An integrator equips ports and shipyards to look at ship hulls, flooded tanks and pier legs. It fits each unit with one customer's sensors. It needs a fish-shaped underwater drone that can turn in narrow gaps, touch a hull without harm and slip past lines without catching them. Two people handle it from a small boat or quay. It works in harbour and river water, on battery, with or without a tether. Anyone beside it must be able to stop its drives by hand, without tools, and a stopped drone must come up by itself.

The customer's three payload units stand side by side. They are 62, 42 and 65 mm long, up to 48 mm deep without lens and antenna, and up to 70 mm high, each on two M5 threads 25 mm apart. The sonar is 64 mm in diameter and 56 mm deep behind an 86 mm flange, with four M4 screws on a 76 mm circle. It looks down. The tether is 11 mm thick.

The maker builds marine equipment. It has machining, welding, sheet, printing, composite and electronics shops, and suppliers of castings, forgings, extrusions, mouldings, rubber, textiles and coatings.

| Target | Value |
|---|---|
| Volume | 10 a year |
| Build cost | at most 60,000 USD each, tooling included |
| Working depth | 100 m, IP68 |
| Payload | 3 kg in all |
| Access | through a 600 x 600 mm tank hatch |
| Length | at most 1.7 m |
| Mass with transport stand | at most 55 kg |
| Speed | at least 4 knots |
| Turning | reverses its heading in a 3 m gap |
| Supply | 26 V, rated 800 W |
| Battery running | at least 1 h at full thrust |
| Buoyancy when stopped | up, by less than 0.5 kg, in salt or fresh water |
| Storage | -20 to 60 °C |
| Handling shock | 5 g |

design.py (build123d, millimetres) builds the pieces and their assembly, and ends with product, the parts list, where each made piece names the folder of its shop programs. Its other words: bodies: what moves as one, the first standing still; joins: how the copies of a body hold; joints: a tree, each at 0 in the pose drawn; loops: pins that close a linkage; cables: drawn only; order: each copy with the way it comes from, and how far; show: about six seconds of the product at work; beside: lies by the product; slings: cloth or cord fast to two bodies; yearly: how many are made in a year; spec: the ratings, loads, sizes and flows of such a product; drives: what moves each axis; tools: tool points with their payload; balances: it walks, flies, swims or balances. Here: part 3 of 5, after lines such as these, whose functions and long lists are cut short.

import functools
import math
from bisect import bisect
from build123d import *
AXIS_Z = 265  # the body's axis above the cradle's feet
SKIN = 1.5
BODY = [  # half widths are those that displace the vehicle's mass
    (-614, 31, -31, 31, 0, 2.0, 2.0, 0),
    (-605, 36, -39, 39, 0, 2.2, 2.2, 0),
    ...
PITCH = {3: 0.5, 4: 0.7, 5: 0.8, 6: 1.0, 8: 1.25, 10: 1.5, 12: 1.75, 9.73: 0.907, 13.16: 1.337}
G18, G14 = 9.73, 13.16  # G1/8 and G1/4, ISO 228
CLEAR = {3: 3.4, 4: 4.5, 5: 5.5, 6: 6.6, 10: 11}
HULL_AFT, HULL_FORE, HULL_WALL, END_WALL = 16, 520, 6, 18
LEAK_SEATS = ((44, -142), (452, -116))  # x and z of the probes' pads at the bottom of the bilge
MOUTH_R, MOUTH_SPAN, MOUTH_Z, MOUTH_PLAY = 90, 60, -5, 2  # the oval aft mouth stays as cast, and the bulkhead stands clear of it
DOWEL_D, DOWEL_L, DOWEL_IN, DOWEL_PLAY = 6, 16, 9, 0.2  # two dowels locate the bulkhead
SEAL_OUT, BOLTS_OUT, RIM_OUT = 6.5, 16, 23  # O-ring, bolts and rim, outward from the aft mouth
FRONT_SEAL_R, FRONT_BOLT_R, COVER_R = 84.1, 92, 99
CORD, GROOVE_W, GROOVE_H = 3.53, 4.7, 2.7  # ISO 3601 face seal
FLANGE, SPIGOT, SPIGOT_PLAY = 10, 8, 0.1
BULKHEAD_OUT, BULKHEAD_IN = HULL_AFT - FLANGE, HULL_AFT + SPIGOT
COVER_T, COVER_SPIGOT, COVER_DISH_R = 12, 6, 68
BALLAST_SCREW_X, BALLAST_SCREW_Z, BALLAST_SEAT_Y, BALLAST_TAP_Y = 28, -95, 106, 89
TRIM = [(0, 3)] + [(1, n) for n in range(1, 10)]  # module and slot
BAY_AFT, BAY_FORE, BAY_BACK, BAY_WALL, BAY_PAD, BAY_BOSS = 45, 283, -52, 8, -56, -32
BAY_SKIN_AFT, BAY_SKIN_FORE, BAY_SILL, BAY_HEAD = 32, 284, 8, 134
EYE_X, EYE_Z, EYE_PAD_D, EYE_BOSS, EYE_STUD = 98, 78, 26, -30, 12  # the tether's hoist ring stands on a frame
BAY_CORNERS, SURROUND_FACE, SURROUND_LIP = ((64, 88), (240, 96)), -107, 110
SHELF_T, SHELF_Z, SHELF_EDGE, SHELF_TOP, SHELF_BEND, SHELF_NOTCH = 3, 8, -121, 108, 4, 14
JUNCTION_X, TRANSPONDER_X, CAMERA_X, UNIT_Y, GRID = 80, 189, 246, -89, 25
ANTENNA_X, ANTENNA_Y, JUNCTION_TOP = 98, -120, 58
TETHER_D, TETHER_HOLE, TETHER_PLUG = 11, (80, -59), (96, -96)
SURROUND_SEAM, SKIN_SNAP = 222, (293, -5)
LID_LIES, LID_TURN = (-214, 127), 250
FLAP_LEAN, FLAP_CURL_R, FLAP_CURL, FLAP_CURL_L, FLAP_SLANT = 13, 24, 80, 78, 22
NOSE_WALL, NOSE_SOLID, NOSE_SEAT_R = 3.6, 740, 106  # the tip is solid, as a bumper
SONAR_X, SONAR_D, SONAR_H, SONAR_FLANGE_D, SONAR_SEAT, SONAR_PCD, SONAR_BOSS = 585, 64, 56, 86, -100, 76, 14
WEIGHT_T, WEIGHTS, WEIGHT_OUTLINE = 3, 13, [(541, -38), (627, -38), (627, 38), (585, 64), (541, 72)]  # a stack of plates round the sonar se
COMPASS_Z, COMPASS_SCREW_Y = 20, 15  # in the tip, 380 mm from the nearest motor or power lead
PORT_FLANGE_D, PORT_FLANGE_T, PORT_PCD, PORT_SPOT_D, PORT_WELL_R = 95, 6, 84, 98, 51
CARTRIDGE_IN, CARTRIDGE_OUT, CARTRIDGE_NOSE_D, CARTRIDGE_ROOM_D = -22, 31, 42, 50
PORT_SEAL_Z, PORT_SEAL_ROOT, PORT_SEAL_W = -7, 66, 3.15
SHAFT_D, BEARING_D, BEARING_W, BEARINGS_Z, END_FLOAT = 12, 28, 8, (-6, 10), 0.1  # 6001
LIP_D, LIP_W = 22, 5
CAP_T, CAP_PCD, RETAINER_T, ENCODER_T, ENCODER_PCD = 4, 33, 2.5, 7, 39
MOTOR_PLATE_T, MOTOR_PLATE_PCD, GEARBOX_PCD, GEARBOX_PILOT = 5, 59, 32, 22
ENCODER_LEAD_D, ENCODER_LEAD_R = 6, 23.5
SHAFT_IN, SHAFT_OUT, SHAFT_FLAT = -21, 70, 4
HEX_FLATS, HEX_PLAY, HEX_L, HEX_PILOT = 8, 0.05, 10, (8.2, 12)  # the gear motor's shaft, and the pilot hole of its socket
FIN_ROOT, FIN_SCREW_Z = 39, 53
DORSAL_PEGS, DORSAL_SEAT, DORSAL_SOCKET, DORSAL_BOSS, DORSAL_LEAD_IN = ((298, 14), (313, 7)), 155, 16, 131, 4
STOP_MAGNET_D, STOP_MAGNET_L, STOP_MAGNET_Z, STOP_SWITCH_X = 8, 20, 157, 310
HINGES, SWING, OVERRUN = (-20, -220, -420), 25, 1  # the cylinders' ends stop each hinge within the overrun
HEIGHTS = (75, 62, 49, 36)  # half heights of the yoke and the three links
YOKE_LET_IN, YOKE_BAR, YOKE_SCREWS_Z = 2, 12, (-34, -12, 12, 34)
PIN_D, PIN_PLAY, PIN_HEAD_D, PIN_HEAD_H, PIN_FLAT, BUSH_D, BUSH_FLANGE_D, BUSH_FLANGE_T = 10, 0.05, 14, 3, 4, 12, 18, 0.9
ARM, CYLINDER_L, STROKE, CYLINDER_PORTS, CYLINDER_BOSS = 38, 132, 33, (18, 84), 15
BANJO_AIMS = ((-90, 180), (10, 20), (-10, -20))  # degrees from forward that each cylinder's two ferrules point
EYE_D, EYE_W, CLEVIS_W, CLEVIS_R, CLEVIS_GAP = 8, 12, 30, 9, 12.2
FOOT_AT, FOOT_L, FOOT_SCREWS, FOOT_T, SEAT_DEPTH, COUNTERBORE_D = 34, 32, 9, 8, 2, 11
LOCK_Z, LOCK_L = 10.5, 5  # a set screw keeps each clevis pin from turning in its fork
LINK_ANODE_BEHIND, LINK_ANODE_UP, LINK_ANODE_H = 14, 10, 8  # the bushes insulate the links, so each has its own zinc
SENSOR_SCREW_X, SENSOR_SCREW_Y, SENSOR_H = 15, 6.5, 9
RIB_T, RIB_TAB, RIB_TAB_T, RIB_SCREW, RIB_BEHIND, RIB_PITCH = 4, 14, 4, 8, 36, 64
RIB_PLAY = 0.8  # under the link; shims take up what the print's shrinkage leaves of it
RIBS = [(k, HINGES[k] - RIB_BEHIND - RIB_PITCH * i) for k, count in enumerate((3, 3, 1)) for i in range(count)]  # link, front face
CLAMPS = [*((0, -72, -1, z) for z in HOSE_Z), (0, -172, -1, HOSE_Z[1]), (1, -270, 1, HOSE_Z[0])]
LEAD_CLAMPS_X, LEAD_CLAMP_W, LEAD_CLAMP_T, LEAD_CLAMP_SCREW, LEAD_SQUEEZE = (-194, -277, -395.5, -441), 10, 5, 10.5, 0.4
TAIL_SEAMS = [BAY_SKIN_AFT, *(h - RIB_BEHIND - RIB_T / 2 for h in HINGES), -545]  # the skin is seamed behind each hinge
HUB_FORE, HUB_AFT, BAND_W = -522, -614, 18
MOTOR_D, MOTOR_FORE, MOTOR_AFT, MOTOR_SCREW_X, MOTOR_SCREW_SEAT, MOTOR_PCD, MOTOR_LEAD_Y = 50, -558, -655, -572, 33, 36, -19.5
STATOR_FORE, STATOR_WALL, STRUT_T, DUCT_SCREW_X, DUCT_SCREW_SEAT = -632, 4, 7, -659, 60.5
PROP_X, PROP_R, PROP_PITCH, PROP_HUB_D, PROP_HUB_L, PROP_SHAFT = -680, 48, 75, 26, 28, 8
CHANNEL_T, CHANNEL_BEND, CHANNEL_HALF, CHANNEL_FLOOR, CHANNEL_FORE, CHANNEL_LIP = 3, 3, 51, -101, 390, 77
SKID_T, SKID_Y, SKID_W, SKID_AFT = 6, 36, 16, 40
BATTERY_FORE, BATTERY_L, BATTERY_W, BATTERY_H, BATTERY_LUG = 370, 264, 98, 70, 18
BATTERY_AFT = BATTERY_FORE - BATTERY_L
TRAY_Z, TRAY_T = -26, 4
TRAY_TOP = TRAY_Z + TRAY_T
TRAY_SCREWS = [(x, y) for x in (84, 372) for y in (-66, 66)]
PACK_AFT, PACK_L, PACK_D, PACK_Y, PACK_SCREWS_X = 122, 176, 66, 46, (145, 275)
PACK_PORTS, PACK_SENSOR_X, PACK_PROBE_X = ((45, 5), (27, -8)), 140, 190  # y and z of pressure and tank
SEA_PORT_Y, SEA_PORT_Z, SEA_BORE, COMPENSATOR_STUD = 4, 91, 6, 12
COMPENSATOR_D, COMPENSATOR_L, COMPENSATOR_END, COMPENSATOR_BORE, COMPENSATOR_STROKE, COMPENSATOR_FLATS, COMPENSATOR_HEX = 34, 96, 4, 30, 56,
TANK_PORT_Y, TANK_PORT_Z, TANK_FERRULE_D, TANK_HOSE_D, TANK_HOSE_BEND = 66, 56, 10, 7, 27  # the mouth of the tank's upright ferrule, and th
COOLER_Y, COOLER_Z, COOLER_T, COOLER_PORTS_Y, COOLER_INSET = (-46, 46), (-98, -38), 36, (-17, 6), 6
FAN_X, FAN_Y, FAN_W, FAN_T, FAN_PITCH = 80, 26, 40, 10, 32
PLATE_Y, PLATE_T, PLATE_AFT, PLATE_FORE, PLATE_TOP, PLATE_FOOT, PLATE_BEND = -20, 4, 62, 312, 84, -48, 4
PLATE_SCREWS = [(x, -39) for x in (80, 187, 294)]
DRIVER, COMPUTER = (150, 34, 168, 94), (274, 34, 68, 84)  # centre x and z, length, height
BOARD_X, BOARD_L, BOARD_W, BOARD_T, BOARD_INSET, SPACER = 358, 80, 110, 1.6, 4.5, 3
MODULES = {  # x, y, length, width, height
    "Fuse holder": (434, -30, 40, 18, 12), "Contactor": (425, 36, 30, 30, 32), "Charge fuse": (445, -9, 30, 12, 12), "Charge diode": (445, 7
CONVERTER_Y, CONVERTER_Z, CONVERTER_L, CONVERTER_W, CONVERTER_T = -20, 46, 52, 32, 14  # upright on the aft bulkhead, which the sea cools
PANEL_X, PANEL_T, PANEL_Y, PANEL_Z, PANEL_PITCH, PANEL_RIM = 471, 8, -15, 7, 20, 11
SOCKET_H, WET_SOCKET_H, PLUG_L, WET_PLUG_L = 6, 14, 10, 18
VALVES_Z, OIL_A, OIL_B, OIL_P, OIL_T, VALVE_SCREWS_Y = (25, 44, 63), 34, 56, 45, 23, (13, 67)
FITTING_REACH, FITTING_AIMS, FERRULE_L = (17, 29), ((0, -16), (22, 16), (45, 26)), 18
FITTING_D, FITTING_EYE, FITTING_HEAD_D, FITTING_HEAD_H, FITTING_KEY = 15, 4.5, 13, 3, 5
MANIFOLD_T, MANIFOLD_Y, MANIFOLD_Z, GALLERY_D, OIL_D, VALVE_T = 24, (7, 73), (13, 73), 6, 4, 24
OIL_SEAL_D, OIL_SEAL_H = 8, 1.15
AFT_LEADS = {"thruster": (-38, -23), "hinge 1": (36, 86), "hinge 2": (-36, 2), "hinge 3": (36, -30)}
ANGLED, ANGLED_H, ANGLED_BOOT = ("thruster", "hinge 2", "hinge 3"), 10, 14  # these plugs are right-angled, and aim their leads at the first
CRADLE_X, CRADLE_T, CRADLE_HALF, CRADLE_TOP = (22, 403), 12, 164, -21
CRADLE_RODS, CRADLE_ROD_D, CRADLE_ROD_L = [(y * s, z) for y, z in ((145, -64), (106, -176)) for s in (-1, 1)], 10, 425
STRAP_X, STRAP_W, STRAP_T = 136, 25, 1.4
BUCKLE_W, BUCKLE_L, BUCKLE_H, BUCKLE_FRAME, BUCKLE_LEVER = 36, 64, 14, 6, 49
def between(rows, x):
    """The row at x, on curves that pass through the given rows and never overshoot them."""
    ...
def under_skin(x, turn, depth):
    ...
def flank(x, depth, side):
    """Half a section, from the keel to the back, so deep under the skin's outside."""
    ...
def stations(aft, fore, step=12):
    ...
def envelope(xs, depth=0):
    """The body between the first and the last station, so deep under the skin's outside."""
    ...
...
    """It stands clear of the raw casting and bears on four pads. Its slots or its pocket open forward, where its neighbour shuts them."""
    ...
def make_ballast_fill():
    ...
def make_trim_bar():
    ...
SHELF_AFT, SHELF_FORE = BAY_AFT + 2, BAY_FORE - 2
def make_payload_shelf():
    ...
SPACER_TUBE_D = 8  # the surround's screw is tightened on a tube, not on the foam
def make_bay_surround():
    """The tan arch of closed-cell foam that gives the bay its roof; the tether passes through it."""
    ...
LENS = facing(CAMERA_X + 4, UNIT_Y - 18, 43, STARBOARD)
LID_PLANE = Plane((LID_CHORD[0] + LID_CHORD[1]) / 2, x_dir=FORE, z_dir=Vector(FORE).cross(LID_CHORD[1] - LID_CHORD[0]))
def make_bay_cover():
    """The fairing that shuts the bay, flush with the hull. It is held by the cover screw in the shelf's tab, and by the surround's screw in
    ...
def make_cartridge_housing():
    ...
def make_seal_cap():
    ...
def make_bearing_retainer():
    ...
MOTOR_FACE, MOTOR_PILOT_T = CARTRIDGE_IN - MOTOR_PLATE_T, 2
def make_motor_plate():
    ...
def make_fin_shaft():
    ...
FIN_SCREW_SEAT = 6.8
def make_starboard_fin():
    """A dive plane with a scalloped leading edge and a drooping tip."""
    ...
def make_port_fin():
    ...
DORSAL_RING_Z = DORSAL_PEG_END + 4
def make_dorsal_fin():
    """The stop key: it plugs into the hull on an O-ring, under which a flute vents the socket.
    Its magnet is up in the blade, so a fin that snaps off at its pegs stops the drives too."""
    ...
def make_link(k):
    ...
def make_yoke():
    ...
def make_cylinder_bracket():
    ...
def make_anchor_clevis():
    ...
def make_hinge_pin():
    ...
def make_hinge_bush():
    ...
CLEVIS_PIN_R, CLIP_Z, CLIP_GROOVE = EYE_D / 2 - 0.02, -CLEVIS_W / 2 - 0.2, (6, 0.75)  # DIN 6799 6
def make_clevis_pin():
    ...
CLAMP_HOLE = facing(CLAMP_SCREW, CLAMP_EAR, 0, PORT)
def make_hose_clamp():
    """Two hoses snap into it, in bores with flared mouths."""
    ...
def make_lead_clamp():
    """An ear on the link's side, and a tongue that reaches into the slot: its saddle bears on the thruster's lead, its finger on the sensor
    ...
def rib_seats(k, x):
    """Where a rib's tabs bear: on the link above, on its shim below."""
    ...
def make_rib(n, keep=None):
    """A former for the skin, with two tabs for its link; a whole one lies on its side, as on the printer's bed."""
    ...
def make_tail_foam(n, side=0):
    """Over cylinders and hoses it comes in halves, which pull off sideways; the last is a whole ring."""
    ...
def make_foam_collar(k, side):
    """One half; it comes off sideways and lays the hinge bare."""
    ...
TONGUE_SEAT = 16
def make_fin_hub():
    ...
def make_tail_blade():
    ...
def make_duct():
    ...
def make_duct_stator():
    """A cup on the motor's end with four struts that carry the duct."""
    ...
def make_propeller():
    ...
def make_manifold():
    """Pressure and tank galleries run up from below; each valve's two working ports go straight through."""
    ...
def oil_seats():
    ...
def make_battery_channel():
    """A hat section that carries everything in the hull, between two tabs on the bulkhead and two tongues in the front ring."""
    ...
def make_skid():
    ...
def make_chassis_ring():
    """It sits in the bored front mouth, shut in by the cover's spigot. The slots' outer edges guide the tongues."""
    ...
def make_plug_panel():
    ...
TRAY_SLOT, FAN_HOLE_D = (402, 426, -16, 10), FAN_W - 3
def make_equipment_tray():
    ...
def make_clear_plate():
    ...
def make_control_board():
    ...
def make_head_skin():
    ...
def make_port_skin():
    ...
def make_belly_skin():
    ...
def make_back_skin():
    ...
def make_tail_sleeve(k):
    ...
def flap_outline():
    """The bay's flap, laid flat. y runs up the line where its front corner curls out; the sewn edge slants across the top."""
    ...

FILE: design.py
def make_bay_flap():
    with BuildPart() as flap:
        extrude(rounded(flap_outline()), SKIN)
        curl = Face(Wire.make_polygon([(0, y, z) for y, z in ((-14, 0), (-14 - FLAP_CURL_L, 0), (-14 - FLAP_CURL_L, SKIN), (-14, SKIN))]))
        revolve(curl, Axis((0, 0, SKIN + FLAP_CURL_R), (0, -1, 0)), FLAP_CURL)
    return flap.part


# ---------------------------------------------------------------- cradle
def cradle_outline(k):
    """The saddle follows the skin at the plate's fuller face."""
    x = CRADLE_X[k] + CRADLE_T / 2 * (1 if k == 0 else -1)
    with BuildSketch() as plate:
        add(rounded([(-CRADLE_HALF, -AXIS_Z, 4), (-95, -AXIS_Z, 4), (-80, 22 - AXIS_Z, 10), (80, 22 - AXIS_Z, 10), (95, -AXIS_Z, 4),
                     (CRADLE_HALF, -AXIS_Z, 4), (CRADLE_HALF, CRADLE_TOP, 14), (-CRADLE_HALF, CRADLE_TOP, 14)]))
        add(across(x).to_local_coords(Face(Wire([flank(x, 0, 1), flank(x, 0, -1)]))), mode=CUT)
        with Locations(*CRADLE_RODS):
            Circle(CLEAR[CRADLE_ROD_D] / 2, mode=CUT)
    return plate.face()


def make_cradle_plate(k):
    with BuildPart() as plate:
        extrude(across(CRADLE_X[k]) * cradle_outline(k), CRADLE_T / 2, both=True)
    return plate.part


# ---------------------------------------------------------------- bought parts
@functools.cache
def make_screw(name):
    """By its name, such as ISO4762 M5x20: the head bears on z = 0 and the shank points down."""
    kind, size = name.split()
    d, length = (float(v) for v in size.lstrip("M").split("x"))
    r, key = d / 2, {3: 2.5, 4: 3, 5: 4, 6: 5}.get(d, 0.6 * d)
    shank = [(0, -length), (0.76 * r, -length), (r, 0.12 * d - length)]
    if kind == "ISO4762":
        head = {3: 2.75, 4: 3.5, 5: 4.25, 6: 5}[d]
        outline = shank + [(r, 0), (head, 0), (head, 0.9 * d), (head - 0.1 * d, d), (0, d)]
    elif kind == "ISO7380":
        outline, key = shank + [(r, 0), (0.95 * d, 0), (0.95 * d, 0.08 * d), (0.86 * d, 0.22 * d), (0.4 * d, 0.55 * d), (0, 0.55 * d)], 0.62 * d
    elif kind == "ISO10642":
        outline, key = shank + [(r, -0.62 * d), (1.12 * d, 0), (0, 0)], 0.62 * d
    elif kind == "ISO4017":
        outline = shank + [(r, 0), (r, 0.7 * d), (0, 0.7 * d)]
    elif kind == "ISO4026":
        outline, key = shank + [(r, 0), (0, 0)], r
    else:
        outline = [(0, -length), (0.1 * d, -length), (r, 0.8 * d - length), (r, 0), (0.95 * d, 0), (0.95 * d, 0.48 * d), (0.63 * d, 0.83 * d), (0, 0.83 * d)]
    top = outline[-1][1]
    with BuildPart() as screw:
        revolve(half_section(outline), Axis.Z)
        if kind == "ISO4017":
            hexagon(0, top, 1.6 * d)
        else:
            hexagon(top - 0.45 * d, top, key, CUT)
    return screw.part


def make_nut(d, flats, height):
    with BuildPart() as nut:
        hexagon(0, height, flats)
        holes([facing(0, 0, height)], d, height)
    return nut.part


def make_turned(*outline):
    """Rings, seals, magnets, pins and rods: (radius, z) round the section."""
    with BuildPart() as part:
        revolve(half_section(outline), Axis.Z)
    return part.part


def make_ring(bore, outside, height, z=0):
    return make_turned((bore / 2, z), (outside / 2, z), (outside / 2, z + height), (bore / 2, z + height))


def make_dowel():
    r, edge = DOWEL_D / 2, 0.6
    return make_turned((0, 0), (r - edge, 0), (r, edge), (r, DOWEL_L - edge), (r - edge, DOWEL_L), (0, DOWEL_L))


def make_o_ring(bore, cord):
    with BuildPart() as o_ring:
        Torus((bore + cord) / 2, cord / 2)
    return o_ring.part

def make_aft_o_ring():
    """As it lies in the bulkhead's oval groove."""
    x = HULL_AFT - GROOVE_H / 2
    with BuildPart() as o_ring:
        with BuildSketch(Plane((x, MOUTH_R + SEAL_OUT, MOUTH_Z), z_dir=UP)):
            Circle(CORD / 2)
        sweep(path=(across(x) * oval(SEAL_OUT)).outer_wire())
    return o_ring.part


def make_shaft_seal():
    return make_turned((7, 0), (LIP_D / 2, 0), (LIP_D / 2, LIP_W), (9.5, LIP_W), (9.5, 1.5), (8, 1.5), (7.4, 4.5), (5.9, 3.8))


def make_clip():
    with BuildPart() as clip:
        with BuildSketch():
            Circle(6)
            Circle(3, mode=CUT)
            Polygon((1.4, -2.6), (6, -2.6), (6, 2.6), (1.4, 2.6), align=None, mode=CUT)
        extrude(amount=0.7)
    return clip.part


def make_plug(d, thread, flats, *body):
    """What screws into a wall: its thread below z = 0, a hexagon, and round steps (diameter, top) above it."""
    with BuildPart() as plug:
        hexagon(0, 5, flats)
        Cylinder(d / 2, thread, align=UNDER)
        for across_step, top in body:
            Cylinder(across_step / 2, top, align=ON)
    return plug.part


def make_socket(d, thread, flats, height):
    with BuildPart() as socket:
        add(make_plug(d, thread, flats, (14, height)))
        holes([facing(0, 0, height)], 10, 7)
    return socket.part


def make_lead_plug(length):
    return make_turned((0, -6), (5, -6), (5, 0), (6.5, 0), (6.5, length - 4), (4.5, length), (0, length))


def make_angled_plug():
    """Its lead leaves by a moulded boot, along x."""
    with BuildPart() as plug:
        add(make_lead_plug(WET_PLUG_L))
        add(rod(facing(0, 0, ANGLED_H, FORE), 9.5, ANGLED_BOOT))
    return plug.part


def make_tether_plug():
    """Right-angled; the tether's whip leaves it forward."""
    with BuildPart() as plug:
        add(make_plug(10, 10, 16, (16, 20)))
        add(rod(facing(0, 0, 13, FORE), 9, 13))
    return plug.part


def make_elbow(reach):
    """A banjo with the hose's ferrule along x, so far above the face. Its eye is held in its aim while a hexagon key turns the hollow bolt from above."""
    top = reach + FITTING_EYE + FITTING_HEAD_H
    with BuildPart() as elbow:
        Cylinder(FITTING_D / 2, reach + FITTING_EYE, align=ON)
        add(rod(facing(0, 0, reach, FORE), 8, FERRULE_L))
        Cylinder(G18 / 2, 7, align=UNDER)
        Cylinder(FITTING_HEAD_D / 2, top, align=ON)
        hexagon(top - 4, top, FITTING_KEY, CUT)
        holes([facing(0, 0, reach + 2)], OIL_D, reach + 9)
        holes([facing(FERRULE_L, 0, reach, FORE)], OIL_D - 1, FERRULE_L)
    return elbow.part


BANJO_REACH, ELBOW_REACH = 7, 8


def make_banjo():
    with BuildPart() as banjo:
        Cylinder(3, 4, align=UNDER)
        Cylinder(5, BANJO_REACH + 5, align=ON)
        add(rod(facing(0, 0, BANJO_REACH, FORE), 8, FERRULE_L))
        hexagon(BANJO_REACH + 2.5, BANJO_REACH + 5, 4, CUT)
    return banjo.part


BARREL_PORTS = [facing(x, 0, CYLINDER_BOSS) for x in CYLINDER_PORTS]


def make_cylinder_barrel():
    """Bore 20, rod 10; the base eye is at the origin and the rod points along x."""
    with BuildPart() as barrel:
        extrude(rounded([(-8, -8, 7.5), (13, -8), (13, 8), (-8, 8, 7.5)]), EYE_W / 2, both=True)
        revolve(rounded([(12, 0), (12, 13, 1.5), (92, 13, 1.5), (92, 5.03), (55 + STROKE / 2, 5.03), (55 + STROKE / 2, 10), (43 - STROKE / 2, 10), (43 - STROKE / 2, 0)]), Axis.X)
        add([rod(port, 11, 4).moved(Pos(0, 0, -4)) for port in BARREL_PORTS])
        holes(BARREL_PORTS, 6, 4.5)
        holes([facing(0, 0, EYE_W / 2)], EYE_D + 0.02, EYE_W)
    return barrel.part


def make_cylinder_rod():
    with BuildPart() as piston:
        revolve(rounded([(43, 0), (43, 9.97), (55, 9.97), (55, 5), (CYLINDER_L - 5, 5), (CYLINDER_L - 5, 0)]), Axis.X)
        with Locations((CYLINDER_L, 0, 0)):
            Cylinder(8, EYE_W)
            Hole(EYE_D / 2 + 0.01)
    return piston.part


def make_hinge_sensor():
    with BuildPart() as sensor:
        extrude(oblong(-11, 21, -11.5, 11.5, 5), SENSOR_H)
        holes([facing(0, 0, 0, DOWN)], PIN_HEAD_D + 2, PIN_HEAD_H + 1)
        holes([facing(SENSOR_SCREW_X, s * SENSOR_SCREW_Y, SENSOR_H) for s in (-1, 1)], CLEAR[3], SENSOR_H)
    return sensor.part


ENCODER_TOP = BEARINGS_Z[0] - RETAINER_T


def make_encoder():
    with BuildPart() as encoder:
        add(make_ring(18.6, 47, ENCODER_T, ENCODER_TOP - ENCODER_T))
        holes(lifted(ENCODER_HOLES, RETAINER_T + ENCODER_T), CLEAR[3], ENCODER_T)
    return encoder.part


GEARBOX_FEET = lifted(GEARBOX_HOLES, -MOTOR_PLATE_T)


def make_gear_motor():
    z = MOTOR_FACE
    with BuildPart() as case:
        revolve(half_section([(0, z - 8), (5.03, z - 8), (5.03, z + 2), (GEARBOX_PILOT / 2 - 0.02, z + 2), (GEARBOX_PILOT / 2 - 0.02, z), (21, z), (21, z - 35),
                              (19, z - 35), (19, z - 37), (22.5, z - 37), (22.5, z - 55), (20.5, z - 57), (0, z - 57)]), Axis.Z)
        holes(GEARBOX_FEET, 3, 7)
    return case.part


def make_gear_motor_output():
    with BuildPart() as output:
        add(rod(facing(0, 0, MOTOR_FACE - 7.8), 10, MOTOR_PLATE_T + 8.6))
        hexagon(MOTOR_FACE, SHAFT_IN + HEX_L - 0.5, HEX_FLATS)
    return output.part


def make_thruster_motor():
    r = MOTOR_D / 2
    with BuildPart() as case:
        revolve(rounded([(MOTOR_FORE, 0), (MOTOR_FORE, r, 1.5), (MOTOR_AFT, r, 1), (MOTOR_AFT, PROP_SHAFT / 2 + 0.03), (MOTOR_AFT + 20, PROP_SHAFT / 2 + 0.03), (MOTOR_AFT + 20, 0)]), Axis.X)
        holes(MOTOR_SIDE_HOLES, 4, 10)
        holes(MOTOR_FACE_HOLES, 3, 8)
    return case.part


DRIVE_PIN = facing(PROP_FORE - 1.5, -9, 0, PORT)


def make_thruster_shaft():
    r = PROP_SHAFT / 2
    with BuildPart() as shaft:
        revolve(rounded([(MOTOR_AFT + 19.8, 0), (MOTOR_AFT + 19.8, r), (PROP_AFT + 2, r), (PROP_AFT + 2, 3), (PROP_AFT - 9, 3), (PROP_AFT - 9, 0)]), Axis.X)
        add(rod(DRIVE_PIN, 3, 18), mode=CUT)
    return shaft.part


def make_case(x0, x1, y0, y1, z0, z1, feet, d, r=3):
    """A plain housing with tapped feet."""
    with BuildPart() as case:
        extrude(Plane.XY.offset(z0) * oblong(x0, x1, y0, y1, r), z1 - z0)
        chamfer(case.faces().sort_by(Axis.Z)[-1].edges(), 1)
        holes(feet, d, 10)
    return case.part


def make_battery():
    """Its screws go into lugs, outside the case that holds the cells."""
    with BuildPart() as battery:
        extrude(Plane.XY.offset(CHANNEL_FLOOR) * oblong(BATTERY_AFT, BATTERY_FORE, -BATTERY_W / 2, BATTERY_W / 2, 8), BATTERY_H)
        chamfer(battery.faces().sort_by(Axis.Z)[0].edges(), 2)
        extrude(Plane.XY.offset(CHANNEL_FLOOR) * oblong(BATTERY_AFT - BATTERY_LUG, BATTERY_FORE + BATTERY_LUG, -45, 45, 8), 10)
        holes(BATTERY_FEET, 5, 10)
    return battery.part


def make_module(name):
    x, y, length, width, height = MODULES[name]
    return make_case(x - length / 2, x + length / 2, y - width / 2, y + width / 2, TRAY_TOP, TRAY_TOP + height, MODULE_FEET[name], 3)


PACK_Z = TRAY_TOP + PACK_D / 2 + 2
COMPENSATOR_TIP = COMPENSATOR_L + COMPENSATOR_HEX + FERRULE_L
TANK_PORT = (BULKHEAD_IN + COMPENSATOR_TIP + TANK_HOSE_BEND, TANK_PORT_Y, TANK_PORT_Z)


def make_power_pack():
    """Pump block, sealed tank and oil-cooled motor in a row, on a foot; two hose ferrules behind; the pressure sensor, the oil's temperature probe and the compensator's ferrule on top."""
    with BuildPart() as pack:
        extrude(across(PACK_AFT) * oblong(PACK_Y - PACK_D / 2, PACK_Y + PACK_D / 2, TRAY_TOP, PACK_Z + PACK_D / 2, 8), 36)
        add(rod(facing(PACK_AFT, PACK_Y, PACK_Z, FORE), PACK_D - 2, 84))
        add(rod(facing(PACK_AFT, PACK_Y, PACK_Z, FORE), PACK_D - 8, PACK_L))
        add(block(PACK_AFT + 10, PACK_AFT + PACK_L - 10, PACK_Y - 18, PACK_Y + 18, TRAY_TOP, TRAY_TOP + 12))
        add([rod(facing(PACK_AFT, y, z, AFT), 9, FERRULE_L) for y, z in PACK_PORTS])
        add(rod(facing(PACK_SENSOR_X, PACK_Y, PACK_Z + PACK_D / 2), 16, 20))
        add(rod(facing(PACK_PROBE_X, PACK_Y, PACK_Z), 10, PACK_D / 2 + 12))
        add(rod(facing(*TANK_PORT, DOWN), TANK_FERRULE_D, TANK_PORT_Z - PACK_Z))
        holes(PACK_FEET, 5, 10)
    return pack.part


def make_compensator():
    """The sea comes in through its stud and, with a spring, presses a piston on the oil, which leaves by the ferrule.
    It is round, so it may end at any angle."""
    r, room, oil = COMPENSATOR_D / 2, COMPENSATOR_END + COMPENSATOR_STROKE / 2, COMPENSATOR_TIP - COMPENSATOR_L
    with BuildPart() as compensator:
        revolve(half_section([(0, 0), (r - 1, 0), (r, 1), (r, COMPENSATOR_L - 1), (r - 1, COMPENSATOR_L), (0, COMPENSATOR_L)]), Axis.Z)
        Cylinder(G14 / 2, COMPENSATOR_STUD, align=UNDER)
        hexagon(COMPENSATOR_L, COMPENSATOR_L + COMPENSATOR_HEX, COMPENSATOR_FLATS)
        Cylinder(TANK_FERRULE_D / 2, COMPENSATOR_TIP, align=ON)
        for end, d, neck in ((facing(0, 0, 0, DOWN), SEA_BORE, COMPENSATOR_STUD), (facing(0, 0, COMPENSATOR_L), OIL_D, oil)):
            sink([end], [(d / 2, -neck), (d / 2, COMPENSATOR_END), (COMPENSATOR_BORE / 2, COMPENSATOR_END), (COMPENSATOR_BORE / 2, room)])
    return compensator.part


def make_oil_cooler():
    """A block with finned passages, bedded on the bulkhead in heat paste."""
    with BuildPart() as cooler:
        extrude(across(BULKHEAD_IN) * oblong(*COOLER_Y, *COOLER_Z, 3), COOLER_T)
        add([rod(facing(BULKHEAD_IN + MANIFOLD_T / 2, y, COOLER_Z[1]), 9, FERRULE_L) for y in COOLER_PORTS_Y])
        holes(lifted(COOLER_HOLES, COOLER_T), CLEAR[4], COOLER_T)
    return cooler.part


def make_converter():
    """Its base plate is bedded on the bulkhead in heat paste."""
    with BuildPart() as converter:
        extrude(facing(BULKHEAD_IN, CONVERTER_Y, CONVERTER_Z, FORE) * oblong(-CONVERTER_W / 2, CONVERTER_W / 2, -CONVERTER_L / 2, CONVERTER_L / 2, 3), CONVERTER_T, dir=FORE)
        chamfer(converter.faces().sort_by(Axis.X)[-1].edges(), 1)
        holes(lifted(CONVERTER_HOLES, CONVERTER_T), CLEAR[3], CONVERTER_T)
    return converter.part


def make_fan():
    middle = facing(FAN_X, FAN_Y, TRAY_Z)
    with BuildPart() as fan:
        extrude(middle * oblong(-FAN_W / 2, FAN_W / 2, -FAN_W / 2, FAN_W / 2, 3), FAN_T, dir=DOWN)
        holes([middle], FAN_HOLE_D, FAN_T)
        add(rod(middle * Pos(0, 0, -FAN_T), 20, FAN_T - 1))
        with Locations(*(middle * Pos(0, 0, -FAN_T) * Rot(0, 0, turn) for turn in (0, 90))):
            Box(FAN_W - 1, 3, 2, align=ON)
        holes(FAN_FEET, 3, FAN_T)
    return fan.part


VALVE_FACE, COILS_Y, COIL_L = BULKHEAD_IN + MANIFOLD_T, (29, 51), 28


def make_valve():
    with BuildPart() as valve:
        extrude(across(VALVE_FACE) * oblong(*MANIFOLD_Y, -9, 9, 2), VALVE_T)
        add([rod(facing(VALVE_FACE + VALVE_T, y, 0, FORE), 17, COIL_L) for y in COILS_Y])
        holes([facing(VALVE_FACE + VALVE_T, y, 0, FORE) for y in VALVE_SCREWS_Y], CLEAR[4], VALVE_T)
    return valve.part


def make_motor_board():
    x, z, length, height = DRIVER
    top = PLATE_Y + 7.6
    with BuildPart() as board:
        add(block(x - length / 2, x + length / 2, top - 1.6, top, z - height / 2, z + height / 2))
        for foot in board_feet(DRIVER):
            add(rod(foot * Pos(0, 0, -6), 6, 6))
        for k in range(6):  # capacitors and power transistors
            add(rod(facing(x + 58, top, z - 35 + 14 * k, PORT), 12, 19))
            for at in (30, 42):
                add(block(x + at - 4, x + at + 4, top, top + 4.5, z - 40 + 14 * k, z - 30 + 14 * k))
        add(block(x + 70, x + 82, top, top + 10, z - 36, z + 36))  # terminals
        add(block(x - 20, x + 10, top, top + 11, z + 35, z + 46))  # serial socket
        for at in (-45, -18):
            add(block(x + at - 8, x + at + 8, top, top + 2, z - 14, z + 2))
        holes(board_feet(DRIVER), 3, 6)
    return board.part


def make_computer():
    x, z, length, height = COMPUTER
    with BuildPart() as stack:
        for foot in board_feet(COMPUTER):
            add(rod(foot * Pos(0, 0, -20), 6, 20))
        for y in (PLATE_Y + 6, PLATE_Y + 20):
            add(block(x - length / 2, x + length / 2, y, y + 1.6, z - height / 2, z + height / 2))
        add(block(x - 10, x + 10, PLATE_Y + 21, PLATE_Y + 24, z - 10, z + 10))
        for s in (-1, 1):  # headers
            add(block(x + s * 24, x + s * 31, PLATE_Y + 21, PLATE_Y + 28, z - 28, z + 28))
        holes(board_feet(COMPUTER), 3, 6)
    return stack.part


UNIT_BACK = UNIT_Y + 24
BOX_EYE = facing(82, UNIT_Y - 24, 44, STARBOARD)
ANTENNA = facing(ANTENNA_X, ANTENNA_Y, JUNCTION_TOP)
TETHER_SOCKET = facing(*TETHER_PLUG, JUNCTION_TOP)
CAMERA_SCREW = facing(CAMERA_X - 23, UNIT_Y - 18, 71, STARBOARD)  # its head stands on the camera's face


def make_junction_box():
    with BuildPart() as box:
        add(make_case(SHELF_AFT + 2, 111, UNIT_Y - 24, UNIT_BACK, UNIT_Z, JUNCTION_TOP, UNIT_FEET["Junction box"], 5))
        extrude(Plane.XY.offset(JUNCTION_TOP) * oblong(ANTENNA_X - 9, ANTENNA_X + 11, ANTENNA_Y - 9, UNIT_Y - 18, 5), -34)
        holes([BOX_EYE], 5, 12)
        holes([ANTENNA, TETHER_SOCKET], 10, 12)
    return box.part


def make_eye_bolt():
    with BuildPart() as eye:
        Cylinder(2.5, 10, align=UNDER)
        Cylinder(5, 4, align=ON)
        with Locations(Location((0, 0, 11), (0, 90, 0))):
            Torus(7.5, 2.2)
    return eye.part


BAIL_Y, BAIL_Z, BAIL_R = 8, 18, 12


def make_hoist_ring():
    """Its bail swivels and tilts into line with the pull."""
    with BuildPart() as hoist:
        Cylinder(4, EYE_STUD, align=UNDER)
        Cylinder(11, 14, align=ON)
        hexagon(14, 19, 13)
        with Locations((0, BAIL_Z, BAIL_Y)):
            Torus(BAIL_R, 3)
    return hoist.part


def make_transponder():
    with BuildPart() as unit:
        with Locations((TRANSPONDER_X, UNIT_Y, UNIT_Z)):
            add(make_turned((0, 0), (18, 0), (18, 40), (21, 42), (21, 50), (19, 51), (19, 60), (16, 66), (9, 69), (0, 70)))
        holes(UNIT_FEET["Transponder"], 5, 10)
    return unit.part


def make_camera():
    with BuildPart() as camera:
        add(make_case(CAMERA_X - 32, CAMERA_X + 33, UNIT_Y - 18, UNIT_BACK, UNIT_Z, 78, UNIT_FEET["Camera"], 5))
        with Locations(LENS):
            add(make_turned((0, 0), (27, 0), (27, 4), (24, 7), (23, 7), (23, 3), (0, 3)))
        add(rod(CAMERA_SCREW, 7, 4))
        holes(lifted([CAMERA_SCREW], 4), 3, 2)
    return camera.part


def make_camera_port():
    """The camera's bezel and dome."""
    with BuildPart() as port:
        revolve(half_section([(0, 3), (23, 3), (23, 9), (22, 10), (15, 10), (14, 6), (7, 6), (6, 9), (3, 10.5), (0, 11)]), Axis.Z)
        holes(ring(37, 8, 10), 3.5, 2)
    return port.part


def make_sonar():
    with BuildPart() as sonar:
        revolve(half_section([(0, -SONAR_H), (SONAR_D / 2, -SONAR_H), (SONAR_D / 2, 0), (SONAR_FLANGE_D / 2, 0), (SONAR_FLANGE_D / 2, 4), (30, 4), (28, 9), (0, 11)]), Axis.Z)
        holes(lifted(SONAR_HOLES, 4), CLEAR[4], 4)
    return sonar.part


def make_compass():
    with BuildPart() as compass:
        extrude(oblong(-COMPASS_SCREW_Y - 4, COMPASS_SCREW_Y + 4, -10, 10, 4), 3)
        extrude(oblong(-10, 10, -10, 10, 3), 12)
        holes(lifted(COMPASS_HOLES, 3), 3.2, 3)
    return compass.part


def make_pad(length, width, height, hole=0):
    with BuildPart() as pad:
        extrude(oblong(-length / 2, length / 2, -width / 2, width / 2, min(length, width) / 4), height)
        if hole:
            holes([facing(0, 0, height)], hole, height)
    return pad.part


FLAP_HEM, STRAP_LEAN = (-147.4, -51.5), 11.65  # the strap bears on the flap's hem, and leans in from there
BUCKLE = facing(STRAP_X, *FLAP_HEM, STARBOARD) * Rot(-STRAP_LEAN, 0, 0) * Pos(0, 76, 2 + STRAP_T)


def make_strap():
    """Taut over the back, across the open bay and the flap, and round the cradle's four rods."""
    back = [under_skin(STRAP_X + STRAP_W / 2, turn, 0) for turn in (-0.1, 0.15, 0.35, 0.52, 0.68, 0.84, 1.0, 1.2, 1.4)]
    edges = [Edge.make_spline([*((p.Y, p.Z) for p in back), *((-p.Y, p.Z) for p in back[:3:-1])])]
    edges += [Edge.make_circle(r, Plane((y, z, 0))) for r, centres in ((CRADLE_ROD_D / 2, CRADLE_RODS), (2, [FLAP_HEM])) for y, z in centres]
    loop = Wire.make_convex_hull(edges)
    with BuildPart() as strap:
        extrude(across(STRAP_X) * (Face(loop.offset_2d(STRAP_T)) - Face(loop)), STRAP_W / 2, both=True)
    return strap.part


def make_buckle():
    """A frame with a slot and a bar for the strap's sewn loop, and the cam's lever on it."""
    with BuildPart() as buckle:
        extrude(oblong(-BUCKLE_W / 2, BUCKLE_W / 2, -BUCKLE_L / 2, BUCKLE_L / 2, 4), BUCKLE_FRAME)
        extrude(oblong(-STRAP_W / 2 - 1, STRAP_W / 2 + 1, BUCKLE_L / 2 - 13, BUCKLE_L / 2 - 7, 2), BUCKLE_FRAME, mode=CUT)
        extrude(Plane.XY.offset(BUCKLE_FRAME) * oblong(1 - BUCKLE_W / 2, BUCKLE_W / 2 - 1, 1 - BUCKLE_L / 2, BUCKLE_LEVER - BUCKLE_L / 2, 3), BUCKLE_H - BUCKLE_FRAME)
        fillet(buckle.faces().sort_by(Axis.Z)[-1].edges(), 2)
    return buckle.part


def make_hem_band():
    xs = stations(TAIL_SEAMS[-1], TAIL_SEAMS[-1] + BAND_W)
    with BuildPart() as band:
        add(envelope(xs, -2))
        add(envelope(xs), mode=CUT)
    return band.part


# ---------------------------------------------------------------- assembly
HOME = Pos(0, 0, AXIS_Z)
BRACKET_PLACES = [bracket_place(x, side, way) for _, x, side, way in BRACKETS]
UPRIGHT = Rot(-90, 0, 0)
ANCHOR = Pos(*ROD_EYES[0], 0)
CYLINDER_PLACES = [Pos(*BASE_EYES[k], 0) * Rot(0, 0, 90 - 90 * way) for k, (_, _, way) in enumerate(CYLINDERS)]
EYES = BASE_EYES + ROD_EYES
PIN_WAYS = [DOWN if eye == ROD_EYES[0] else UP for eye in EYES]  # the anchor's pin goes in from below, clear of the hose fittings
PIN_PLACES = [facing(x, y, 0, way) for (x, y), way in zip(EYES, PIN_WAYS)]
CLIP_PLACES = [Location((x, y, way[2] * (CLIP_Z - 0.37) - 0.35), (0, 0, -math.copysign(90, y))) for (x, y), way in zip(EYES, PIN_WAYS)]
BANJOS = [Location((place * port).position, (0, 0, aim)) for place, aims in zip(CYLINDER_PLACES, BANJO_AIMS) for port, aim in zip(BARREL_PORTS, aims)]
FITTINGS = [port * Rot(0, 0, 180 - aim) for port, aim in zip(HOSE_PORTS, sum(FITTING_AIMS, ()))]
ELBOWS = [GALLERIES[0], GALLERIES[1] * Rot(0, 0, 90)]
CLAMP_PLACES = [clamp_place(*clamp[1:]) for clamp in CLAMPS]
WET_PORTS = LEAD_PORTS + [COVER * COVER_PORTS[name] for name in ("sonar", "compass")]
WET_PLUGS = dict(zip([*AFT_LEADS, "sonar", "compass"], lifted(WET_PORTS, WET_SOCKET_H)))
ANGLED_PLUGS = {name: WET_PLUGS[name] * Rot(0, 0, 180 * (AFT_LEADS[name][0] > 0)) for name in ANGLED}
WEIGHT_Z = [SONAR_SEAT + SONAR_BOSS + WEIGHT_T * k for k in range(WEIGHTS + 1)]
LID = Location((*LID_LIES, -AXIS_Z), (0, 0, LID_TURN)) * LID_PLANE.location.inverse()
SNAP = facing(SKIN_SNAP[0], -between(BODY, SKIN_SNAP[0])[0], SKIN_SNAP[1], STARBOARD)
SHAFTS = [PORTS[0], PORTS[1] * Rot(0, 0, 180)]  # both flats face down
FLAP = Plane((262, -134, BAY_SILL), FORE, (0, -math.cos(math.radians(FLAP_LEAN)), math.sin(math.radians(FLAP_LEAN)))).location * Rot(0, 0, -FLAP_SLANT)
CRADLE_FACES = [facing(x + way[0] * CRADLE_T / 2, y, z, way) for x in CRADLE_X for way in (AFT, FORE) for y, z in CRADLE_RODS]


def in_ports(places):
    return [port * place for port in PORTS for place in places]


# Each kind of screw: its standard name and where its heads bear. All are A4 stainless, and those in metal are set with medium thread locker.
SCREWS = {
    "Bulkhead screw": ("ISO4762 M5x20", lifted(AFT_BOLTS, FLANGE)),
    "Cover screw": ("ISO4762 M5x20", [COVER * place for place in lifted(COVER_HOLES, COVER_T)]),
    "Nose screw": ("ISO7380 M4x12", [COVER * place for place in lifted(NOSE_HOLES, NOSE_SEAT_R - COVER_R)]),
    "Sonar screw": ("ISO4762 M4x65", [SONAR * place for place in lifted(SONAR_HOLES, 4)]),
    "Compass screw": ("TAPPING 2.9x9.5", [COMPASS * place for place in lifted(COMPASS_HOLES, 3)]),
    "Ballast screw": ("ISO7380 M4x25", lifted(sum(BALLAST_HOLES, []), BALLAST_SEAT_Y - BALLAST_TAP_Y)),
    "Shelf screw": ("ISO4762 M5x12", lifted(SHELF_HOLES + CORNER_HOLES[1:], SHELF_T)),
    "Surround screw": ("ISO4762 M5x60", lifted(CORNER_HOLES[:1], BAY_PAD - SURROUND_FACE + 1.2)),
    "Bay cover screw": ("ISO7380 M4x8", [TAB_HOLE]),
    "Unit screw": ("ISO7380 M5x10", UNIT_HOLES),
    "Port screw": ("ISO4762 M3x12", in_ports(lifted(PORT_HOLES, PORT_FLANGE_T))),
    "Cap screw": ("ISO10642 M3x10", in_ports(lifted(CAP_HOLES, CAP_T))),
    "Encoder screw": ("ISO4762 M3x16", in_ports(lifted(ENCODER_HOLES, RETAINER_T + ENCODER_T))),
    "Motor plate screw": ("ISO4762 M3x10", in_ports(lifted(MOTOR_PLATE_HOLES, MOTOR_PLATE_T))),
    "Gearbox screw": ("ISO10642 M3x12", in_ports(lifted(GEARBOX_HOLES, MOTOR_PILOT_T))),
    "Fin screw": ("ISO7380 M4x10", [shaft * facing(0, -FIN_SCREW_SEAT, FIN_SCREW_Z, STARBOARD) for shaft in SHAFTS]),
    "Yoke screw": ("ISO4762 M6x20", lifted(YOKE_HOLES, YOKE_BAR)),
    "Anchor screw": ("ISO4762 M6x16", lifted(ANCHOR_HOLES, FOOT_T)),
    "Bracket screw": ("ISO4762 M6x16", [bracket * place for bracket in BRACKET_PLACES for place in FOOT_HOLES]),
    "Pin set screw": ("ISO4026 M4x8", [place for k in range(3) for place in set_screw_holes(k)]),
    "Clevis set screw": (f"ISO4026 M4x{LOCK_L}", [fork * LOCK for fork in BRACKET_PLACES + [ANCHOR]]),
    "Link anode screw": ("ISO7380 M5x16", lifted([anode_hole(k) for k in range(3)], LINK_ANODE_H)),
    "Clamp screw": ("ISO4762 M4x12", [clamp * CLAMP_HOLE for clamp in CLAMP_PLACES]),
    "Lead clamp screw": ("ISO4762 M4x12", lifted([clamp * LEAD_CLAMP_HOLE for clamp in LEAD_CLAMP_PLACES], LEAD_CLAMP_T)),
    "Sensor screw": ("ISO4762 M3x16", [place for k in range(3) for place in lifted(sensor_holes(k), SENSOR_H)]),
    "Rib screw": ("ISO4762 M4x12", [place for k, x in RIBS for place in lifted(rib_seats(k, x), RIB_TAB_T)]),
    "Hub screw": ("ISO4762 M5x25", lifted(TONGUE_HOLES, TONGUE_SEAT)),

    "Thruster screw": ("ISO7380 M4x16", lifted(MOTOR_SIDE_HOLES, MOTOR_SCREW_SEAT - MOTOR_D / 2)),
    "Blade screw": ("TAPPING 3.5x38", BLADE_HOLES),
    "Stator screw": ("ISO4762 M3x10", lifted(MOTOR_FACE_HOLES, STATOR_WALL)),
    "Duct screw": ("TAPPING 2.9x13", DUCT_HOLES),
    "Valve screw": ("ISO4762 M4x55", lifted(VALVE_HOLES, MANIFOLD_T + VALVE_T)),
    "Channel screw": ("ISO4017 M5x10", lifted(CHANNEL_HOLES, CHANNEL_T)),
    "Battery screw": ("ISO10642 M5x16", lifted(BATTERY_FEET, CHANNEL_T + SKID_T)),
    "Tray screw": ("ISO7380 M4x12", [facing(x, y, TRAY_TOP) for x, y in TRAY_SCREWS]),
    "Pack screw": ("ISO7380 M5x12", lifted(PACK_FEET, TRAY_T)),
    "Plate screw": ("ISO7380 M3x12", [facing(x, y, TRAY_Z, DOWN) for x, y in PLATE_SCREWS]),
    "Stack screw": ("ISO7380 M3x8", lifted(board_feet(DRIVER) + board_feet(COMPUTER), PLATE_T)),
    "Board screw": ("ISO7380 M3x12", [facing(BOARD_X + x, y, TRAY_Z, DOWN) for x, y in BOARD_HOLES]),
    "Module screw": ("ISO7380 M3x10", lifted(sum(MODULE_FEET.values(), []), TRAY_T)),
    "Panel screw": ("ISO7380 M4x16", lifted(PANEL_FEET, TRAY_T)),
    "Fan screw": ("ISO7380 M3x12", lifted(FAN_FEET, TRAY_T)),
    "Cooler screw": ("ISO4762 M4x45", lifted(COOLER_HOLES, COOLER_T)),
    "Converter screw": ("ISO4762 M3x20", lifted(CONVERTER_HOLES, CONVERTER_T)),
    "Anode screw": ("ISO4762 M5x16", lifted(ANODE_HOLES, 8)),
}


def at(places, piece):
    return [HOME * place * piece for place in places]


def screws(name):
    size, places = SCREWS[name]
    return at(places, make_screw(size))


if __name__ == "__main__":
    assembly = Compound(children=[
        HOME * make_hull(),  # Hull-1
        HOME * make_aft_bulkhead(),  # Aft bulkhead-1
        HOME * make_aft_o_ring(),  # Aft O-ring-1
        *at(lifted(DOWELS, -DOWEL_IN), make_dowel()),  # Bulkhead dowel
        *screws("Bulkhead screw"),  # Bulkhead screw
        HOME * COVER * make_front_cover(),  # Front cover-1
        HOME * COVER * Pos(0, 0, GROOVE_H / 2) * make_o_ring(2 * FRONT_SEAL_R - CORD, CORD),  # Front O-ring-1
        *screws("Cover screw"),  # Cover screw
        *at(WET_PORTS, make_socket(10, 10, 16, WET_SOCKET_H)),  # Wet socket
        *at([place for name, place in WET_PLUGS.items() if name not in ANGLED], make_lead_plug(WET_PLUG_L)),  # Wet plug
        *at(ANGLED_PLUGS.values(), make_angled_plug()),  # Angled wet plug
        HOME * COVER * COVER_PORTS["depth"] * make_plug(10, 12, 16, (14, 12)),  # Depth sensor-1
        HOME * COVER * COVER_PORTS["vent"] * make_plug(10, 10, 16, (10, 14)),  # Vent plug-1
        *at(ANODE_HOLES, make_pad(44, 22, 8, CLEAR[5])),  # Anode
        *screws("Anode screw"),  # Anode screw
        HOME * make_nose(),  # Nose-1
        *screws("Nose screw"),  # Nose screw
        HOME * SONAR * make_sonar(),  # Sonar-1
        *screws("Sonar screw"),  # Sonar screw
        *at([Pos(0, 0, z) for z in WEIGHT_Z[:-1]], make_nose_weight()),  # Nose weight
        *at([Pos(SONAR_X, 0, WEIGHT_Z[-1]) * place for place in SONAR_HOLES], make_nut(4, 7, 3.2)),  # Sonar nut
        HOME * make_nose_float(),  # Nose float-1
        HOME * COMPASS * make_compass(),  # Compass-1
        *screws("Compass screw"),  # Compass screw
        HOME * make_ballast_shell(0),  # Aft ballast shell-1
        HOME * make_ballast_shell(1),  # Middle ballast shell-1
        HOME * make_ballast_shell(2),  # Fore ballast shell-1
        *at([bar_place(k, n) for k, n in TRIM], make_trim_bar()),  # Trim bar
        HOME * make_ballast_fill(),  # Fore ballast fill-1
        *screws("Ballast screw"),  # Ballast screw
        HOME * make_dorsal_fin(),  # Dorsal fin-1
        HOME * Pos(DORSAL_PEGS[0][0], 0, DORSAL_RING_Z) * make_o_ring(11.5, 1.5),  # Dorsal O-ring-1
        HOME * Pos(DORSAL_PEGS[0][0], 0, STOP_MAGNET_Z) * make_ring(0, STOP_MAGNET_D, STOP_MAGNET_L),  # Stop magnet-1
        HOME * facing(STOP_SWITCH_X, 0, DORSAL_BOSS, DOWN) * make_pad(22, 12, 6),  # Stop switch-1
        *at([Pos(x, 0, z) for x, z in LEAK_SEATS], make_pad(14, 12, 4)),  # Leak probe

        HOME * make_payload_shelf(),  # Payload shelf-1
        *screws("Shelf screw"),  # Shelf screw
        HOME * make_bay_surround(),  # Bay surround-1
        HOME * CORNER_HOLES[0] * make_ring(5.3, SPACER_TUBE_D, BAY_PAD - SHELF_T - SURROUND_FACE, SHELF_T),  # Surround spacer-1
        HOME * CORNER_HOLES[0] * Pos(0, 0, BAY_PAD - SURROUND_FACE) * make_ring(5.3, 18, 1.2),  # Surround washer-1
        *screws("Surround screw"),  # Surround screw
        HOME * LID * make_bay_cover(),  # Bay cover-1
        *screws("Bay cover screw"),  # Bay cover screw
        HOME * BAY_PLUG * make_plug(12, 14, 17, (15, 26)),  # Bay connector-1
        HOME * MAIN_SWITCH * make_plug(10, 14, 16, (15, 22)),  # Main switch-1
        HOME * make_junction_box(),  # Junction box-1
        HOME * ANTENNA * make_turned((0, -10), (5, -10), (5, 0), (7, 0), (7, 8), (9, 11), (9, 44), (5, 52), (4.5, 102), (3, 105), (0, 105)),  # Antenna-1
        HOME * TETHER_SOCKET * make_tether_plug(),  # Tether plug-1
        HOME * TETHER_EYE * make_hoist_ring(),  # Tether eye-1
        HOME * BOX_EYE * make_eye_bolt(),  # Box eye-1
        HOME * make_transponder(),  # Transponder-1
        HOME * make_camera(),  # Camera-1
        HOME * LENS * make_camera_port(),  # Camera port-1
        *screws("Unit screw"),  # Unit screw

        HOME * make_battery_channel(),  # Battery channel-1
        *screws("Channel screw"),  # Channel screw
        HOME * make_battery(),  # Battery-1
        *at([Pos(0, s * SKID_Y, CHANNEL_FLOOR - CHANNEL_T - SKID_T) for s in (-1, 1)], make_skid()),  # Skid
        *screws("Battery screw"),  # Battery screw
        HOME * make_chassis_ring(),  # Chassis ring-1
        HOME * make_equipment_tray(),  # Equipment tray-1
        *screws("Tray screw"),  # Tray screw
        *at([facing(x, y, TRAY_Z - CHANNEL_T, DOWN) for x, y in TRAY_SCREWS], make_nut(4, 7, 3.2)),  # Tray nut
        HOME * make_clear_plate(),  # Clear plate-1
        *screws("Plate screw"),  # Plate screw
        *at([facing(x, y, TRAY_TOP + PLATE_T) for x, y in PLATE_SCREWS], make_nut(3, 5.5, 2.4)),  # Plate nut
        HOME * make_motor_board(),  # Motor board-1
        HOME * make_computer(),  # Computer-1
        *screws("Stack screw"),  # Stack screw
        HOME * Pos(BOARD_X, 0, TRAY_TOP + SPACER) * make_control_board(),  # Control board-1
        *at(SPACERS, make_ring(3.2, 6, SPACER)),  # Board spacer
        *at(lifted(SPACERS, SPACER + BOARD_T), make_nut(3, 5.5, 2.4)),  # Board nut
        *screws("Board screw"),  # Board screw
        HOME * make_module("Fuse holder"),  # Fuse holder-1
        HOME * make_module("Contactor"),  # Contactor-1
        HOME * make_module("Charge fuse"),  # Charge fuse-1
        HOME * make_module("Charge diode"),  # Charge diode-1
        *screws("Module screw"),  # Module screw
        HOME * make_converter(),  # Converter-1
        *screws("Converter screw"),  # Converter screw
        HOME * make_plug_panel(),  # Plug panel-1
        *screws("Panel screw"),  # Panel screw
        *at(PANEL_HOLES, make_socket(12, PANEL_T, 15, SOCKET_H)),  # Panel socket
        *at(lifted(PANEL_HOLES, SOCKET_H), make_lead_plug(PLUG_L)),  # Panel plug
        HOME * make_fan(),  # Fan-1
        *screws("Fan screw"),  # Fan screw
        HOME * make_oil_cooler(),  # Oil cooler-1
        *screws("Cooler screw"),  # Cooler screw
        HOME * make_power_pack(),  # Power pack-1
        *screws("Pack screw"),  # Pack screw
        HOME * COMPENSATOR * make_compensator(),  # Compensator-1
        HOME * make_manifold(),  # Manifold-1
        *at(lifted(oil_seats(), -OIL_SEAL_H / 2), make_o_ring(5, 1.5)),  # Oil O-ring
        *at([Pos(0, 0, z) for z in VALVES_Z], make_valve()),  # Valve
        *screws("Valve screw"),  # Valve screw
        *at(ELBOWS, make_elbow(ELBOW_REACH)),  # Elbow
        *at(FITTINGS[::2], make_elbow(FITTING_REACH[0])),  # Hose fitting
        *at(FITTINGS[1::2], make_elbow(FITTING_REACH[1])),  # Long hose fitting

        *at(PORTS, make_cartridge_housing()),  # Cartridge housing
        *at(lifted(PORTS, PORT_SEAL_Z), make_o_ring(PORT_SEAL_ROOT, 2.5)),  # Port O-ring
        *screws("Port screw"),  # Port screw
        *at(SHAFTS, make_fin_shaft()),  # Fin shaft
        *at(in_ports([Pos(0, 0, z) for z in BEARINGS_Z]), make_ring(SHAFT_D, 17.1, BEARING_W)),  # Bearing inner ring
        *at(in_ports([Pos(0, 0, z) for z in BEARINGS_Z]), make_ring(17.7, BEARING_D, BEARING_W)),  # Bearing outer ring
        *at(in_ports([Pos(0, 0, CARTRIDGE_OUT - k * LIP_W) for k in (2, 1)]), make_shaft_seal()),  # Shaft seal
        *at(PORTS, make_seal_cap()),  # Seal cap
        *screws("Cap screw"),  # Cap screw
        *at(PORTS, make_bearing_retainer()),  # Bearing retainer
        *at(PORTS, make_encoder()),  # Encoder
        *at(PORTS, make_ring(SHAFT_D + 0.04, 18, ENCODER_T, ENCODER_TOP - ENCODER_T)),  # Encoder ring
        *screws("Encoder screw"),  # Encoder screw
        *at(PORTS, make_motor_plate()),  # Motor plate
        *at(in_ports([ENCODER_LEAD]), make_ring(3.2, ENCODER_LEAD_D + 0.2, MOTOR_PLATE_T, -MOTOR_PLATE_T)),  # Lead sleeve
        *screws("Motor plate screw"),  # Motor plate screw
        *at(PORTS, make_gear_motor()),  # Gear motor
        *at(PORTS, make_gear_motor_output()),  # Gear motor output
        *screws("Gearbox screw"),  # Gearbox screw
        HOME * PORTS[0] * make_starboard_fin(),  # Starboard fin-1
        HOME * PORTS[1] * make_port_fin(),  # Port fin-1
        *screws("Fin screw"),  # Fin screw

        HOME * make_yoke(),  # Yoke-1
        *screws("Yoke screw"),  # Yoke screw
        HOME * ANCHOR * make_anchor_clevis(),  # Anchor clevis-1
        *screws("Anchor screw"),  # Anchor screw
        HOME * make_link(0),  # Front link-1
        HOME * make_link(1),  # Middle link-1
        HOME * make_link(2),  # Aft link-1
        *at([ear for k in range(3) for ear in ears(k)], make_hinge_bush()),  # Hinge bush
        *at([ear for k in range(3) for ear in ears(k)], make_hinge_pin()),  # Hinge pin
        *screws("Pin set screw"),  # Pin set screw
        *at([ears(k)[0] for k in range(3)], make_ring(0, 6, 3)),  # Hinge magnet
        *at([Pos(HINGES[k], 0, HEIGHTS[k]) for k in range(3)], make_hinge_sensor()),  # Hinge sensor
        *screws("Sensor screw"),  # Sensor screw
        *at(BRACKET_PLACES, make_cylinder_bracket()),  # Cylinder bracket
        *screws("Bracket screw"),  # Bracket screw
        *at(CYLINDER_PLACES, make_cylinder_barrel()),  # Cylinder barrel
        *at(CYLINDER_PLACES, make_cylinder_rod()),  # Cylinder rod
        *at(BANJOS, make_banjo()),  # Banjo
        *at(PIN_PLACES, make_clevis_pin()),  # Clevis pin
        *at(CLIP_PLACES, make_clip()),  # Clevis clip
        *screws("Clevis set screw"),  # Clevis set screw
        *at(CLAMP_PLACES, make_hose_clamp()),  # Hose clamp
        *screws("Clamp screw"),  # Clamp screw
        *at(LEAD_CLAMP_PLACES, make_lead_clamp()),  # Lead clamp
        *screws("Lead clamp screw"),  # Lead clamp screw
        *at([anode_hole(k) for k in range(3)], make_ring(CLEAR[5], 20, LINK_ANODE_H)),  # Link anode
        *screws("Link anode screw"),  # Link anode screw
        HOME * make_rib(0, Keep.TOP),  # Upper rib A-1
        HOME * make_rib(0, Keep.BOTTOM),  # Lower rib A-1
        HOME * UPRIGHT * make_rib(1),  # Rib B-1
        HOME * UPRIGHT * make_rib(2),  # Rib C-1
        HOME * UPRIGHT * make_rib(3),  # Rib D-1
        HOME * UPRIGHT * make_rib(4),  # Rib E-1
        HOME * UPRIGHT * make_rib(5),  # Rib F-1
        HOME * UPRIGHT * make_rib(6),  # Rib G-1
        *screws("Rib screw"),  # Rib screw
        *at([rib_holes(k, x)[1] for k, x in RIBS], make_ring(4.1, 8, RIB_PLAY)),  # Rib shim
        HOME * make_tail_foam(0, -1),  # Starboard foam A-1
        HOME * make_tail_foam(0, 1),  # Port foam A-1
        HOME * make_tail_foam(1, -1),  # Starboard foam B-1
        HOME * make_tail_foam(1, 1),  # Port foam B-1
        HOME * make_tail_foam(2, -1),  # Starboard foam C-1
        HOME * make_tail_foam(2, 1),  # Port foam C-1
        HOME * make_tail_foam(3, -1),  # Starboard foam D-1
        HOME * make_tail_foam(3, 1),  # Port foam D-1
        HOME * make_tail_foam(4),  # Foam E-1
        HOME * make_foam_collar(0, -1),  # Front starboard collar-1
        HOME * make_foam_collar(0, 1),  # Front port collar-1
        HOME * make_foam_collar(1, -1),  # Middle starboard collar-1
        HOME * make_foam_collar(1, 1),  # Middle port collar-1

        HOME * make_fin_hub(),  # Fin hub-1
        *screws("Hub screw"),  # Hub screw
        *at([Rot(0, 0, 0), Rot(180, 0, 0)], make_tail_blade()),  # Tail blade
        *screws("Blade screw"),  # Blade screw
        HOME * make_thruster_motor(),  # Thruster motor-1
        HOME * make_thruster_shaft(),  # Thruster shaft-1
        *screws("Thruster screw"),  # Thruster screw
        HOME * make_duct_stator(),  # Duct stator-1
        *screws("Stator screw"),  # Stator screw
        HOME * make_duct(),  # Duct-1
        *screws("Duct screw"),  # Duct screw
        HOME * DRIVE_PIN * make_ring(0, 3, 18),  # Drive pin-1
        HOME * make_propeller(),  # Propeller-1
        HOME * facing(PROP_AFT, 0, 0, AFT) * make_ring(6.4, 12, 1.6),  # Propeller washer-1
        HOME * facing(PROP_AFT - 1.6, 0, 0, AFT) * make_nut(6, 10, 6),  # Propeller nut-1

        HOME * make_head_skin(),  # Head skin-1
        HOME * make_port_skin(),  # Port skin-1
        HOME * make_belly_skin(),  # Belly skin-1
        HOME * make_back_skin(),  # Back skin-1
        HOME * FLAP * make_bay_flap(),  # Bay flap-1
        HOME * SNAP * make_turned((0, 0), (4.5, 0), (4.5, 1), (2.6, 1.4), (2.6, 3.6), (1.6, 3.6), (1.6, 1), (0, 1)),  # Skin snap-1
        HOME * make_tail_sleeve(0),  # Waist sleeve-1
        HOME * make_tail_sleeve(1),  # Front sleeve-1
        HOME * make_tail_sleeve(2),  # Middle sleeve-1
        HOME * make_tail_sleeve(3),  # Aft sleeve-1
        HOME * make_hem_band(),  # Hem band-1

        HOME * make_cradle_plate(0),  # Aft cradle plate-1
        HOME * make_cradle_plate(1),  # Fore cradle plate-1
        *at([facing((sum(CRADLE_X) + CRADLE_ROD_L) / 2, y, z, FORE) for y, z in CRADLE_RODS], make_ring(0, CRADLE_ROD_D, CRADLE_ROD_L, -CRADLE_ROD_L)),  # Cradle rod
        *at(CRADLE_FACES, make_ring(10.5, 20, 2)),  # Cradle washer
        *at(lifted(CRADLE_FACES, 2), make_nut(CRADLE_ROD_D, 16, 8.4)),  # Cradle nut
        HOME * make_strap(),  # Strap-1
        HOME * BUCKLE * make_buckle(),  # Strap buckle-1
    ])


# ---------------------------------------------------------------- product
def made(name, material, finish, **more):
    return {name: {"folder": name.lower().replace(" ", "_"), "material": material, "finish": finish, **more}}


def bought(name, what, finish=None, grams=None, **more):
    return {name: {"bought": what, **({"finish": finish} if finish else {}), **({"grams": grams} if grams else {}), **more}}


def threads(places, d, depth, male=False):
    return [{"male": male, "d": d, "pitch": PITCH[d], "from": list(p.position), "to": list((p * Pos(0, 0, -depth)).position)} for p in places]


def stud(d, length):
    return threads([Location()], d, length, True)


def c(name, *numbers):
    """Copies by their numbers; all the screws of a name if none is given."""
    return [f"{name}-{n}" for n in numbers or range(1, len(SCREWS[name][1]) + 1 if name in SCREWS else 2)]


def nth(name, k, each):
    """The k-th set of so many copies."""
    return c(name, *range(k * each + 1, (k + 1) * each + 1))


def put(copies, way, travel=30):
    return {"put": copies, "from": list(way), "travel": travel}


def drive_in(name, numbers=()):
    """One step for each way that these screws come from."""
    size, places = SCREWS[name]
    ways = {}
    for n in numbers or range(1, len(places) + 1):
        ways.setdefault(tuple(round(v, 4) for v in Plane(places[n - 1]).z_dir), []).append(f"{name}-{n}")
    return [put(copies, way, float(size.split("x")[1]) + 2) for way, copies in ways.items()]
